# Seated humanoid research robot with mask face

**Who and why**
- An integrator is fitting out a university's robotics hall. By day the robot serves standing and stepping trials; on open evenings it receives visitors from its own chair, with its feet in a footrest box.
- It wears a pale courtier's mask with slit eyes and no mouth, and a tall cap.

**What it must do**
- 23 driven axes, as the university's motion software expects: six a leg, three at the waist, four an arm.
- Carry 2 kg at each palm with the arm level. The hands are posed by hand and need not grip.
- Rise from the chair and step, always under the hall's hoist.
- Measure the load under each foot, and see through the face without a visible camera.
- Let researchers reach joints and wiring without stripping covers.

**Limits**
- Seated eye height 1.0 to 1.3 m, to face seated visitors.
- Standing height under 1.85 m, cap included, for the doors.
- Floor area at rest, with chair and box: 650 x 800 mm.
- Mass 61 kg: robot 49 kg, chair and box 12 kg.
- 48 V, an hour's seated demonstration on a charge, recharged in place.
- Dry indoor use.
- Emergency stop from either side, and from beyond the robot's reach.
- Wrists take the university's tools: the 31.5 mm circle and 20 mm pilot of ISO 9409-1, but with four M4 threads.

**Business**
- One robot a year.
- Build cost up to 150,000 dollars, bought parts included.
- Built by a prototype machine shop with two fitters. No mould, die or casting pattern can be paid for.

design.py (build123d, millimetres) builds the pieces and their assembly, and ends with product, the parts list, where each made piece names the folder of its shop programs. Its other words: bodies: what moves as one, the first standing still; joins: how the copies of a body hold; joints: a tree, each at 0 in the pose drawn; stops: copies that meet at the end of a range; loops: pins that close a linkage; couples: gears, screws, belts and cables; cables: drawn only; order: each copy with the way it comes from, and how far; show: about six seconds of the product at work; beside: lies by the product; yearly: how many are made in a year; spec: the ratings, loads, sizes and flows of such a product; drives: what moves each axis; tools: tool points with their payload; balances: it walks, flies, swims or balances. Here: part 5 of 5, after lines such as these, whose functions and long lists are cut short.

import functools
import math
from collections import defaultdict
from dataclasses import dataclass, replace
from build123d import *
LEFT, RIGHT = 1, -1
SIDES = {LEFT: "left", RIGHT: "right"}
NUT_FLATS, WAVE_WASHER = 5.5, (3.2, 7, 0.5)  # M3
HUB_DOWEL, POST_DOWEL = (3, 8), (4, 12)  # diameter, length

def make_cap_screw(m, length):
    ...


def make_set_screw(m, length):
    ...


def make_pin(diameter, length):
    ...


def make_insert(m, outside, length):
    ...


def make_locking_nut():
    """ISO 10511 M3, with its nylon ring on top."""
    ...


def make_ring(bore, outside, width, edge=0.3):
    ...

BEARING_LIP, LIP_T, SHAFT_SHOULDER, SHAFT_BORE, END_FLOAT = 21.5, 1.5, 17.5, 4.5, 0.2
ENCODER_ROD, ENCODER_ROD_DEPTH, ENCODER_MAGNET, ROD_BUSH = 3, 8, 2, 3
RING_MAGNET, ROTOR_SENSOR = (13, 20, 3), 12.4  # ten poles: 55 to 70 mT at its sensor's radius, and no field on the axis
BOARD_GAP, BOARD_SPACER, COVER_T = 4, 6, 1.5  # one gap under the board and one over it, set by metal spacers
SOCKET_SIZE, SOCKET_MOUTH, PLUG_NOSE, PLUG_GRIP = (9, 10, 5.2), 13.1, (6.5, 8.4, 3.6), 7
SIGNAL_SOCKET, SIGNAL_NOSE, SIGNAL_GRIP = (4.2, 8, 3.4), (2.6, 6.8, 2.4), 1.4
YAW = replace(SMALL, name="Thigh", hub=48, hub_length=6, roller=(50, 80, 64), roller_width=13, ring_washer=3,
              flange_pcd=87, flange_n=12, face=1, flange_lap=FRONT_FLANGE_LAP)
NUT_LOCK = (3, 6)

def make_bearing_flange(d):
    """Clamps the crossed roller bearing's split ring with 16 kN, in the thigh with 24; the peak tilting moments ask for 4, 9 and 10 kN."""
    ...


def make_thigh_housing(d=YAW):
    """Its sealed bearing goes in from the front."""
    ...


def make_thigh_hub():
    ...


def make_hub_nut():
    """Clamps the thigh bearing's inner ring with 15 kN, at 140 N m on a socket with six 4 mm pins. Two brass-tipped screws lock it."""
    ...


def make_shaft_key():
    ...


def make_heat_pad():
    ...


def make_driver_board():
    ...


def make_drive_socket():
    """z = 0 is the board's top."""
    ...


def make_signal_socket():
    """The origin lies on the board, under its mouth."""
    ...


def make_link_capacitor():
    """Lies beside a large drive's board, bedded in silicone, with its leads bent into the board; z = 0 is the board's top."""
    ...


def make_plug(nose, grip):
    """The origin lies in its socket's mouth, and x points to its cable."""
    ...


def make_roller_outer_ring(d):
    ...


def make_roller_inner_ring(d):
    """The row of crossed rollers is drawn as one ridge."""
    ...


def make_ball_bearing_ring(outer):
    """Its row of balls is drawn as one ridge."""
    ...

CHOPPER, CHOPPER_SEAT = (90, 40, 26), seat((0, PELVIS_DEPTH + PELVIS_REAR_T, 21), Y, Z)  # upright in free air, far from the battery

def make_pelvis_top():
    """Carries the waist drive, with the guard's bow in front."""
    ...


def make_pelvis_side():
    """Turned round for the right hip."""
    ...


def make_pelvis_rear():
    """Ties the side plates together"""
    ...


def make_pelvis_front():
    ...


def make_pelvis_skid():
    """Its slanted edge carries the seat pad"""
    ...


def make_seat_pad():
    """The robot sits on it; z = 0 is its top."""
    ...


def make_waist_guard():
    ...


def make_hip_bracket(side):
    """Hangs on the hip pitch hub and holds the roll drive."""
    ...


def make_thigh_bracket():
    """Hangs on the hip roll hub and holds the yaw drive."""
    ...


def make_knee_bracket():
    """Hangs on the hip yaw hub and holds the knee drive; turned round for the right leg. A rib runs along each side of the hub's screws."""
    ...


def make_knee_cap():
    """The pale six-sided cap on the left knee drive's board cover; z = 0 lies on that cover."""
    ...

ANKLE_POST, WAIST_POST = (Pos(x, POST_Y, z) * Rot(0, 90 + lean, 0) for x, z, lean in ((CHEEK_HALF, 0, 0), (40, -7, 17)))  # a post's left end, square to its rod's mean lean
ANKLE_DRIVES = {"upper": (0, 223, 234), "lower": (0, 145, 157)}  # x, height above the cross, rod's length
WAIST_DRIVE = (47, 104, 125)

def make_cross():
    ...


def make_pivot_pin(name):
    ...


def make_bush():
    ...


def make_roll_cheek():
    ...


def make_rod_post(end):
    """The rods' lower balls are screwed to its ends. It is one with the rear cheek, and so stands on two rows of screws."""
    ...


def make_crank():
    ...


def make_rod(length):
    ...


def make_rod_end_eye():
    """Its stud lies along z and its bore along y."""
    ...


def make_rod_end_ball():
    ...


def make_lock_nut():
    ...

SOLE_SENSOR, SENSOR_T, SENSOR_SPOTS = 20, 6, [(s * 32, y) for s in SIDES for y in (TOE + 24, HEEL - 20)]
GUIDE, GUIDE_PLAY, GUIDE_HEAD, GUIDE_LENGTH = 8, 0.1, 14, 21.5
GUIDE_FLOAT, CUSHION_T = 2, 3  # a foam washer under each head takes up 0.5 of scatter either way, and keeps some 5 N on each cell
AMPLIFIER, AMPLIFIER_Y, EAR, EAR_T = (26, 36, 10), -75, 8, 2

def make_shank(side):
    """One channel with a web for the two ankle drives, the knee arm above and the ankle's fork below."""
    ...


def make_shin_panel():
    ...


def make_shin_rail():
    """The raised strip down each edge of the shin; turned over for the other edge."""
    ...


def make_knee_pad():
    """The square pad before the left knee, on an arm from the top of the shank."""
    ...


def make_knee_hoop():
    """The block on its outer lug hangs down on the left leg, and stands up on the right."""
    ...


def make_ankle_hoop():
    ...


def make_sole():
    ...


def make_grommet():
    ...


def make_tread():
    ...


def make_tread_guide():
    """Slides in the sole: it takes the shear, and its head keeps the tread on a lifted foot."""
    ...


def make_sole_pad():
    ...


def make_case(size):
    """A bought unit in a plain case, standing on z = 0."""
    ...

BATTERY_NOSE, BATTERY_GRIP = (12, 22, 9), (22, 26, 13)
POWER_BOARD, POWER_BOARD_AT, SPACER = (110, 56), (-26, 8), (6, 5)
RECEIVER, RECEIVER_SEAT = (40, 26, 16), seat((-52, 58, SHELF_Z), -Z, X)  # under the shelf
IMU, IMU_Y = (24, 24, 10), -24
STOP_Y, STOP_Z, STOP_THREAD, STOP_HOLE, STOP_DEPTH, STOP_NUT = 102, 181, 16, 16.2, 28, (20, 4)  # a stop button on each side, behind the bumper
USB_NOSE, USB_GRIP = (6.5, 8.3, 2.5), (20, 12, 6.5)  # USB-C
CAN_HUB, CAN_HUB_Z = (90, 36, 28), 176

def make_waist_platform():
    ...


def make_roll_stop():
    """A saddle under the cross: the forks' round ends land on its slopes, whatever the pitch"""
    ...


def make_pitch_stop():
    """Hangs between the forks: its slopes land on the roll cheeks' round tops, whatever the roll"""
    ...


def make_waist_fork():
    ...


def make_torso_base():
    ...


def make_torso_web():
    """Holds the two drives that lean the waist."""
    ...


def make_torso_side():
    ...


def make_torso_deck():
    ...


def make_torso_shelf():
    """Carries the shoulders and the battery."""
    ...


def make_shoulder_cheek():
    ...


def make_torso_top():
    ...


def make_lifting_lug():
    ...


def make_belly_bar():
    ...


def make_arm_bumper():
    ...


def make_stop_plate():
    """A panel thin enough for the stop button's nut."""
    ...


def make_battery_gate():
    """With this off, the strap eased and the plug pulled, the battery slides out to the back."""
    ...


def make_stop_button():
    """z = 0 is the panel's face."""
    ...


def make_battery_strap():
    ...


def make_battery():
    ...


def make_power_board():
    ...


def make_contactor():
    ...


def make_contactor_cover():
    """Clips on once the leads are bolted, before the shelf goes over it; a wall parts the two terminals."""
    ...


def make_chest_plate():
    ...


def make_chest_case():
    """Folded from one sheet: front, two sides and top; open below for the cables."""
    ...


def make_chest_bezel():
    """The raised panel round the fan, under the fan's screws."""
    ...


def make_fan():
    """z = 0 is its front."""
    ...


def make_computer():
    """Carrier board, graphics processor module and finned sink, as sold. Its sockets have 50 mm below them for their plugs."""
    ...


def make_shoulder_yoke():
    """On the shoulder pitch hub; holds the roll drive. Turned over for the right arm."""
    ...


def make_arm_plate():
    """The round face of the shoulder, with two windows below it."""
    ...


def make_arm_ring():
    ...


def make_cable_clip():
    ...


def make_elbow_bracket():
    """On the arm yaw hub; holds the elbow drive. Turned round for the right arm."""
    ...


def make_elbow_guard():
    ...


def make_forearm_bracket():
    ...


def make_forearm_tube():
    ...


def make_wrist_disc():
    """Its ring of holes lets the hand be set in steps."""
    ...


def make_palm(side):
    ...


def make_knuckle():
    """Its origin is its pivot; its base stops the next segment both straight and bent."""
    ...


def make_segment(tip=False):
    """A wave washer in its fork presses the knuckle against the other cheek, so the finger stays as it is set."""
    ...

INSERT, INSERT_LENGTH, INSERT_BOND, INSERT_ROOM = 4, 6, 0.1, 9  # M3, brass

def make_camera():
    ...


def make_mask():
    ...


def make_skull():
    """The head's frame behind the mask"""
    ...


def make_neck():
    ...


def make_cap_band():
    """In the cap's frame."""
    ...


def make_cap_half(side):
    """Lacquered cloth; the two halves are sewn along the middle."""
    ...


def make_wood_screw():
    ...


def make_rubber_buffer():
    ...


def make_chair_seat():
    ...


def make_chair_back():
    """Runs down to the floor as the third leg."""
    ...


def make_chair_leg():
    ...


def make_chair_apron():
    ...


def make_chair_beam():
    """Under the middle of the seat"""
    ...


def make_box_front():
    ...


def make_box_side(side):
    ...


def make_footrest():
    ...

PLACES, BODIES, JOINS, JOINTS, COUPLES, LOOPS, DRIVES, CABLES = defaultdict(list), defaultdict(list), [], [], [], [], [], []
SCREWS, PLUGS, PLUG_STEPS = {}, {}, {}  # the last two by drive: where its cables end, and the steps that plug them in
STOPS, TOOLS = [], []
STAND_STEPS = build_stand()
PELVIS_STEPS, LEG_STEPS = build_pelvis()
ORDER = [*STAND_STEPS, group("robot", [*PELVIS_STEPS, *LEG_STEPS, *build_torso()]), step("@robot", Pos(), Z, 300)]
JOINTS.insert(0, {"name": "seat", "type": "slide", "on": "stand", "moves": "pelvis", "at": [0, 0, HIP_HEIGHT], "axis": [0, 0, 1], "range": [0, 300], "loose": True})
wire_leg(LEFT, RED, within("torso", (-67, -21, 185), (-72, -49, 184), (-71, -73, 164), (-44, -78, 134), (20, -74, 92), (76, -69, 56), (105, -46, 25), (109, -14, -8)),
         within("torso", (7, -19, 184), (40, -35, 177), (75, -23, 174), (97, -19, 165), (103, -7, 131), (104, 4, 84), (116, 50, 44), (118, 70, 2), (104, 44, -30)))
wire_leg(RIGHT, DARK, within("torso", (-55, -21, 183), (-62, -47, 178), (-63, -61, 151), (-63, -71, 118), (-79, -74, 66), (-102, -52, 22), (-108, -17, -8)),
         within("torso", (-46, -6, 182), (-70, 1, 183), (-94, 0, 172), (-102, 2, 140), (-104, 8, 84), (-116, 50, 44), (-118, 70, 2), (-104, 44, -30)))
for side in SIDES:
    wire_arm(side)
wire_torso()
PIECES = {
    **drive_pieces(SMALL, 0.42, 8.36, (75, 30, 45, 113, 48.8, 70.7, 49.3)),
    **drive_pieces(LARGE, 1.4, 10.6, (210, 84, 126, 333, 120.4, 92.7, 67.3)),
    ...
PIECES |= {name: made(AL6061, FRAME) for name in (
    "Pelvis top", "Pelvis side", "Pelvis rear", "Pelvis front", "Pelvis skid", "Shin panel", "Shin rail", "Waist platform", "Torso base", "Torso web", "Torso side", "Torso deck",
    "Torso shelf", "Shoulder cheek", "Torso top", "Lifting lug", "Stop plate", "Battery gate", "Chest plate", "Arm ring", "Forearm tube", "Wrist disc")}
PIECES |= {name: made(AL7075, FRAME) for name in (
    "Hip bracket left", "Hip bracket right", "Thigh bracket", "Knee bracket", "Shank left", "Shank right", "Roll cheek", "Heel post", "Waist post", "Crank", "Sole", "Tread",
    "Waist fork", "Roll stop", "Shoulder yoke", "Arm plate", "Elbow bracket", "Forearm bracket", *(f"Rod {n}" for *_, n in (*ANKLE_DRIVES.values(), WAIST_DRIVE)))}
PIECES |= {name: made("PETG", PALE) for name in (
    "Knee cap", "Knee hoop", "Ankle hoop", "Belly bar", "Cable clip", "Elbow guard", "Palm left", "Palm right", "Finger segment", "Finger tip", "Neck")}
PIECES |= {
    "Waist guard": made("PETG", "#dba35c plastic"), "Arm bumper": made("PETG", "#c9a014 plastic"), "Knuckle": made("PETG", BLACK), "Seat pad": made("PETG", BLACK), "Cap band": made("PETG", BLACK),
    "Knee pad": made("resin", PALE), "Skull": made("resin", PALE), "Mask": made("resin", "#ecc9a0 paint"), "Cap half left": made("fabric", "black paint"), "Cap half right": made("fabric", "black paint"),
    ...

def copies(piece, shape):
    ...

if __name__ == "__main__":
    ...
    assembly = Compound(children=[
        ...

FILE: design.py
        *copies("Thigh gear housing", make_thigh_housing()),  # Thigh gear housing
        *copies("Thigh bearing flange", make_bearing_flange(YAW)),  # Thigh bearing flange
        *copies("Thigh output hub", make_thigh_hub()),  # Thigh output hub
        *copies("Thigh hub nut", make_hub_nut()),  # Thigh hub nut
        *copies("Nut lock screw", make_set_screw(*NUT_LOCK)),  # Nut lock screw
        *copies("Thigh roller outer ring", make_roller_outer_ring(YAW)),  # Thigh roller outer ring
        *copies("Thigh roller inner ring", make_roller_inner_ring(YAW)),  # Thigh roller inner ring
        *copies("Board spacer", make_ring(3.2, BOARD_SPACER, BOARD_GAP, 0.2)),  # Board spacer
        *copies("Driver board", make_driver_board()),  # Driver board
        *copies("Heat pad", make_heat_pad()),  # Heat pad
        *copies("Drive socket", make_drive_socket()),  # Drive socket
        *copies("Drive plug", make_plug(PLUG_NOSE, (PLUG_GRIP, *SOCKET_SIZE[1:]))),  # Drive plug
        *copies("Signal socket", make_signal_socket()),  # Signal socket
        *copies("Signal plug", make_plug(SIGNAL_NOSE, (SIGNAL_GRIP, *SIGNAL_SOCKET[1:]))),  # Signal plug
        *copies("Link capacitor", make_link_capacitor()),  # Link capacitor
        *copies("USB plug", make_plug(USB_NOSE, USB_GRIP)),  # USB plug
        *copies("Bearing outer ring", make_ball_bearing_ring(outer=True)),  # Bearing outer ring
        *copies("Bearing inner ring", make_ball_bearing_ring(outer=False)),  # Bearing inner ring
        *copies("Output magnet", make_pin(ENCODER_ROD, ENCODER_MAGNET)),  # Output magnet
        *copies("Rotor magnet", make_ring(*RING_MAGNET)),  # Rotor magnet
        *copies("Rod bush", make_ring(ENCODER_ROD + 0.04, SHAFT_BORE, ROD_BUSH, 0.15)),  # Rod bush
        *copies("Shaft key", make_shaft_key()),  # Shaft key
        *copies("Dowel 3x8", make_pin(*HUB_DOWEL)),  # Dowel 3x8
        *copies("Dowel 4x12", make_pin(*POST_DOWEL)),  # Dowel 4x12
        *copies("Set screw M3x5", make_set_screw(3, 5)),  # Set screw M3x5
        *copies("Set screw M4x6", make_set_screw(4, 6)),  # Set screw M4x6
        *copies("Pelvis top", make_pelvis_top()),  # Pelvis top
        *copies("Pelvis side", make_pelvis_side()),  # Pelvis side
        *copies("Pelvis rear", make_pelvis_rear()),  # Pelvis rear
        *copies("Pelvis front", make_pelvis_front()),  # Pelvis front
        *copies("Pelvis skid", make_pelvis_skid()),  # Pelvis skid
        *copies("Shin panel", make_shin_panel()),  # Shin panel
        *copies("Shin rail", make_shin_rail()),  # Shin rail
        *copies("Waist platform", make_waist_platform()),  # Waist platform
        *copies("Torso base", make_torso_base()),  # Torso base
        *copies("Torso web", make_torso_web()),  # Torso web
        *copies("Torso side", make_torso_side()),  # Torso side
        *copies("Torso deck", make_torso_deck()),  # Torso deck
        *copies("Torso shelf", make_torso_shelf()),  # Torso shelf
        *copies("Shoulder cheek", make_shoulder_cheek()),  # Shoulder cheek
        *copies("Torso top", make_torso_top()),  # Torso top
        *copies("Lifting lug", make_lifting_lug()),  # Lifting lug
        *copies("Stop plate", make_stop_plate()),  # Stop plate
        *copies("Battery gate", make_battery_gate()),  # Battery gate
        *copies("Chest plate", make_chest_plate()),  # Chest plate
        *copies("Arm plate", make_arm_plate()),  # Arm plate
        *copies("Arm ring", make_arm_ring()),  # Arm ring
        *copies("Forearm tube", make_forearm_tube()),  # Forearm tube
        *copies("Wrist disc", make_wrist_disc()),  # Wrist disc
        *copies("Hip bracket left", make_hip_bracket(LEFT)),  # Hip bracket left
        *copies("Hip bracket right", make_hip_bracket(RIGHT)),  # Hip bracket right
        *copies("Thigh bracket", make_thigh_bracket()),  # Thigh bracket
        *copies("Knee bracket", make_knee_bracket()),  # Knee bracket
        *copies("Shank left", make_shank(LEFT)),  # Shank left
        *copies("Shank right", make_shank(RIGHT)),  # Shank right
        *copies("Roll cheek", make_roll_cheek()),  # Roll cheek

        *copies("Heel post", make_rod_post(ANKLE_POST)),  # Heel post
        *copies("Waist post", make_rod_post(WAIST_POST)),  # Waist post
        *copies("Crank", make_crank()),  # Crank
        *copies("Sole", make_sole()),  # Sole
        *copies("Tread", make_tread()),  # Tread
        *copies("Tread guide", make_tread_guide()),  # Tread guide
        *copies("Guide cushion", make_ring(GUIDE, GUIDE_HEAD, CUSHION_T, 0.1)),  # Guide cushion
        *copies("Roll stop", make_roll_stop()),  # Roll stop
        *copies("Pitch stop", make_pitch_stop()),  # Pitch stop
        *copies("Waist fork", make_waist_fork()),  # Waist fork
        *copies("Shoulder yoke", make_shoulder_yoke()),  # Shoulder yoke
        *copies("Elbow bracket", make_elbow_bracket()),  # Elbow bracket
        *copies("Forearm bracket", make_forearm_bracket()),  # Forearm bracket
        *copies("Rod 234", make_rod(ANKLE_DRIVES["upper"][2])),  # Rod 234
        *copies("Rod 157", make_rod(ANKLE_DRIVES["lower"][2])),  # Rod 157
        *copies("Rod 125", make_rod(WAIST_DRIVE[2])),  # Rod 125
        *copies("Knee cap", make_knee_cap()),  # Knee cap
        *copies("Knee hoop", make_knee_hoop()),  # Knee hoop
        *copies("Ankle hoop", make_ankle_hoop()),  # Ankle hoop
        *copies("Belly bar", make_belly_bar()),  # Belly bar
        *copies("Cable clip", make_cable_clip()),  # Cable clip
        *copies("Elbow guard", make_elbow_guard()),  # Elbow guard
        *copies("Palm left", make_palm(LEFT)),  # Palm left
        *copies("Palm right", make_palm(RIGHT)),  # Palm right
        *copies("Finger segment", make_segment()),  # Finger segment
        *copies("Finger tip", make_segment(tip=True)),  # Finger tip
        *copies("Neck", make_neck()),  # Neck
        *copies("Waist guard", make_waist_guard()),  # Waist guard
        *copies("Arm bumper", make_arm_bumper()),  # Arm bumper
        *copies("Knuckle", make_knuckle()),  # Knuckle
        *copies("Seat pad", make_seat_pad()),  # Seat pad
        *copies("Cap band", make_cap_band()),  # Cap band
        *copies("Knee pad", make_knee_pad()),  # Knee pad
        *copies("Skull", make_skull()),  # Skull
        *copies("Mask", make_mask()),  # Mask
        *copies("Cap half left", make_cap_half(LEFT)),  # Cap half left
        *copies("Cap half right", make_cap_half(RIGHT)),  # Cap half right
        *copies("Cross", make_cross()),  # Cross
        *copies("Sole pad", make_sole_pad()),  # Sole pad
        *copies("Power board", make_power_board()),  # Power board
        *copies("Battery strap", make_battery_strap()),  # Battery strap
        *copies("Chest case", make_chest_case()),  # Chest case
        *copies("Chest bezel", make_chest_bezel()),  # Chest bezel
        *copies("Chair seat", make_chair_seat()),  # Chair seat
        *copies("Chair back", make_chair_back()),  # Chair back
        *copies("Chair leg", make_chair_leg()),  # Chair leg
        *copies("Chair apron", make_chair_apron()),  # Chair apron
        *copies("Chair beam", make_chair_beam()),  # Chair beam
        *copies("Box front", make_box_front()),  # Box front
        *copies("Footrest", make_footrest()),  # Footrest
        *copies("Box side left", make_box_side(LEFT)),  # Box side left
        *copies("Box side right", make_box_side(RIGHT)),  # Box side right
        *copies("Flanged bush", make_bush()),  # Flanged bush
        *copies("Pitch pin", make_pivot_pin("Pitch pin")),  # Pitch pin
        *copies("Front roll pin", make_pivot_pin("Front roll pin")),  # Front roll pin
        *copies("Rear roll pin", make_pivot_pin("Rear roll pin")),  # Rear roll pin
        *copies("Rod end eye", make_rod_end_eye()),  # Rod end eye
        *copies("Rod end ball", make_rod_end_ball()),  # Rod end ball
        *copies("Lock nut", make_lock_nut()),  # Lock nut
        *copies("Insert", make_insert(3, INSERT, INSERT_LENGTH)),  # Insert
        *copies("Wave washer", make_ring(*WAVE_WASHER, 0.1)),  # Wave washer
        *copies("Finger nut", make_locking_nut()),  # Finger nut
        *copies("Wood screw", make_wood_screw()),  # Wood screw
        *copies("Spacer", make_ring(3.2, *SPACER)),  # Spacer
        *copies("Grommet", make_grommet()),  # Grommet
        *copies("Rubber buffer", make_rubber_buffer()),  # Rubber buffer
        *copies("Sole sensor", make_pin(SOLE_SENSOR, SENSOR_T)),  # Sole sensor
        *copies("Sole amplifier", make_case(AMPLIFIER)),  # Sole amplifier
        *copies("Battery", make_battery()),  # Battery
        *copies("Contactor", make_contactor()),  # Contactor
        *copies("Contactor cover", make_contactor_cover()),  # Contactor cover
        *copies("Battery plug", make_plug(BATTERY_NOSE, BATTERY_GRIP)),  # Battery plug
        *copies("Brake chopper", make_case(CHOPPER)),  # Brake chopper
        *copies("Stop receiver", make_case(RECEIVER)),  # Stop receiver
        *copies("Inertial unit", make_case(IMU)),  # Inertial unit
        *copies("Stop button", make_stop_button()),  # Stop button
        *copies("Stop button nut", make_ring(STOP_THREAD, *STOP_NUT)),  # Stop button nut
        *copies("Computer", make_computer()),  # Computer
        *copies("CAN hub", make_case(CAN_HUB)),  # CAN hub
        *copies("Fan", make_fan()),  # Fan
        *copies("Depth camera", make_camera()),  # Depth camera
        *copies("Screw M3x8", make_cap_screw(3, 8)),  # Screw M3x8
        *copies("Screw M3x10", make_cap_screw(3, 10)),  # Screw M3x10
        *copies("Screw M3x12", make_cap_screw(3, 12)),  # Screw M3x12
        *copies("Screw M3x16", make_cap_screw(3, 16)),  # Screw M3x16
        *copies("Screw M3x20", make_cap_screw(3, 20)),  # Screw M3x20
        *copies("Screw M3x25", make_cap_screw(3, 25)),  # Screw M3x25
        *copies("Screw M3x30", make_cap_screw(3, 30)),  # Screw M3x30
        *copies("Screw M3x35", make_cap_screw(3, 35)),  # Screw M3x35
        *copies("Screw M3x40", make_cap_screw(3, 40)),  # Screw M3x40
        *copies("Screw M3x50", make_cap_screw(3, 50)),  # Screw M3x50
        *copies("Screw M4x8", make_cap_screw(4, 8)),  # Screw M4x8
        *copies("Screw M4x10", make_cap_screw(4, 10)),  # Screw M4x10
        *copies("Screw M4x12", make_cap_screw(4, 12)),  # Screw M4x12
        *copies("Screw M4x14", make_cap_screw(4, 14)),  # Screw M4x14
        *copies("Screw M4x16", make_cap_screw(4, 16)),  # Screw M4x16
        *copies("Screw M4x20", make_cap_screw(4, 20)),  # Screw M4x20
        *copies("Screw M5x12", make_cap_screw(5, 12)),  # Screw M5x12
        *copies("Screw M5x16", make_cap_screw(5, 16)),  # Screw M5x16
        *copies("Screw M5x20", make_cap_screw(5, 20)),  # Screw M5x20
        *copies("Screw M5x30", make_cap_screw(5, 30)),  # Screw M5x30
        *copies("Screw M6x20", make_cap_screw(6, 20)),  # Screw M6x20
        *copies("Screw M6x25", make_cap_screw(6, 25)),  # Screw M6x25
    ])

STEP = {side: {f"{n} {axis}": angle for axis, angle in (("hip pitch", 9), ("hip roll", 6), ("hip yaw", 5), ("knee", 11), ("ankle pitch", 8), ("ankle roll", 8 * side))}
        for side, n in SIDES.items()}
GREETING = {"left shoulder pitch": 50, "left shoulder roll": 0, "left arm yaw": -20, "left elbow": 15,
            "right shoulder pitch": 55, "right shoulder roll": 0, "right arm yaw": -15, "right elbow": 15, "waist yaw": 0, "waist roll": 0, "waist pitch": 0}
SHOW = [
    {"move": GREETING, "seconds": 1},
    {"move": {"waist pitch": 14}, "seconds": 0.6},
    {"move": {"waist pitch": 4, "waist yaw": 20, "waist roll": 7, "right shoulder pitch": 130, "right shoulder roll": 30, "right elbow": -30, "right arm yaw": 30,
              "left shoulder pitch": 30, "left shoulder roll": 50, "left arm yaw": 20, **STEP[RIGHT]}, "seconds": 1.2},
    {"move": {"waist yaw": 0, "waist roll": 0, "right elbow": 25} | dict.fromkeys(STEP[RIGHT], 0), "seconds": 0.7},
    {"move": {"waist yaw": -24, "waist roll": -6, "right elbow": -30, "left elbow": -50, **STEP[LEFT]}, "seconds": 0.9},
    {"move": GREETING | dict.fromkeys(STEP[LEFT], 0), "seconds": 1.1},
    {"move": dict.fromkeys(GREETING, 0), "seconds": 0.9}]

product = {
    "name": "Seated humanoid research robot with mask face",
    "yearly": 1,
    "pieces": {name: entry if "bought" in entry else {"folder": name.lower().replace(" ", "_"), **entry} for name, entry in PIECES.items()}
    | {name: {"bought": f"ISO4762 M{m}x{length}"} for name, (m, length) in SCREWS.items()},
    "bodies": BODIES, "joins": JOINS, "joints": JOINTS, "stops": STOPS, "loops": LOOPS, "couples": COUPLES, "drives": DRIVES, "tools": TOOLS,
    # Supply rails
    #   48 V motor rail, 60 A and 110 A at peak: battery with its 80 A fuse, keyed plug, 8 mm2 leads, contactor, then seven bus sockets on the power board, each behind a 20 A fuse.
    #     With all its drives at rated torque and speed a hip bus takes 14.6 A and each other bus 11.5 A; at their peak 32 and 26 A, which the fuse bears for over a second.
    #     The computer keeps the sum within the battery's rating. The brake chopper lies on this rail behind a 15 A fuse of its own, and holds it at 56 V when the battery
    #     takes nothing back. Should it stay on, its thermostat opens the stop loop, and the contactor takes the rail away.
    #   48 V logic rail, 3 A: the auxiliary pins of the battery's plug and a 4 A fuse; it stays on when the motors are stopped. It feeds the CAN hub, the stop loop,
    #     and, through a 0.5 A fuse for each bus, the controllers of all drives and the sole amplifiers.
    #   12 V, 4 A: the hub's converter, for computer and fan. 5 V, 1.5 A: the computer's USB, for camera and inertial unit.
    #   12 V 0.1 A and 3.3 V 0.15 A: made from the logic rail on each driver board, for its gate drivers, controller and encoders.
    # Each motor has its own driver board (at peak 8 A in a small drive and 20 A in a large one), three phase leads and a thermistor lead away; both of its encoders sit on that board,
    # over their magnets. The board has its own link capacitors, 46 uF at 48 V and 140 uF on a large drive, and a surge diode.
    # The stop loop runs through both buttons, the radio receiver and the chopper's thermostat to the contactor's coil and to the RUN core of every bus. When it opens, the contactor drops,
    # and each driver brakes its motor and then keeps its windings shorted, so the joints sink slowly; there are no holding brakes. The drives stay so until the computer enables them.
    #   Hip buses: pitch, roll, yaw. Knee buses: knee, upper ankle, lower ankle; then logic rail, its ground and CAN go on from the small plug to the sole amplifier, which has a lead to each of four load cells.
    #   Arm buses: shoulder pitch, shoulder roll, arm yaw, elbow. Waist bus: left crank, right crank, waist yaw.
    #   A bus cable has two 1.5 mm2 PTFE cores on an XT30 plug, and five of 0.14 mm2 (logic rail, RUN, ground, CAN pair) on a small keyed plug beside it.
    #   Each plug has a ground, so either may come out first; the transceivers bear 60 V on the pair, and a 60 V TVS array at each signal socket takes a discharge to ground.
    #   The hub and each chain's last plug end the pair in 120 ohms. The pairs run through the power board to the hub.
    #   Cables with several cores are each drawn as one, and the plugs on the power board are left out
    "cables": CABLES, "order": ORDER, "show": SHOW, "balances": True,
    "beside": ["Box front-1"],  # the box stands free before the chair, and bears the feet
    "spec": {"grams": 49000 + 12000, "volts": 48},
}
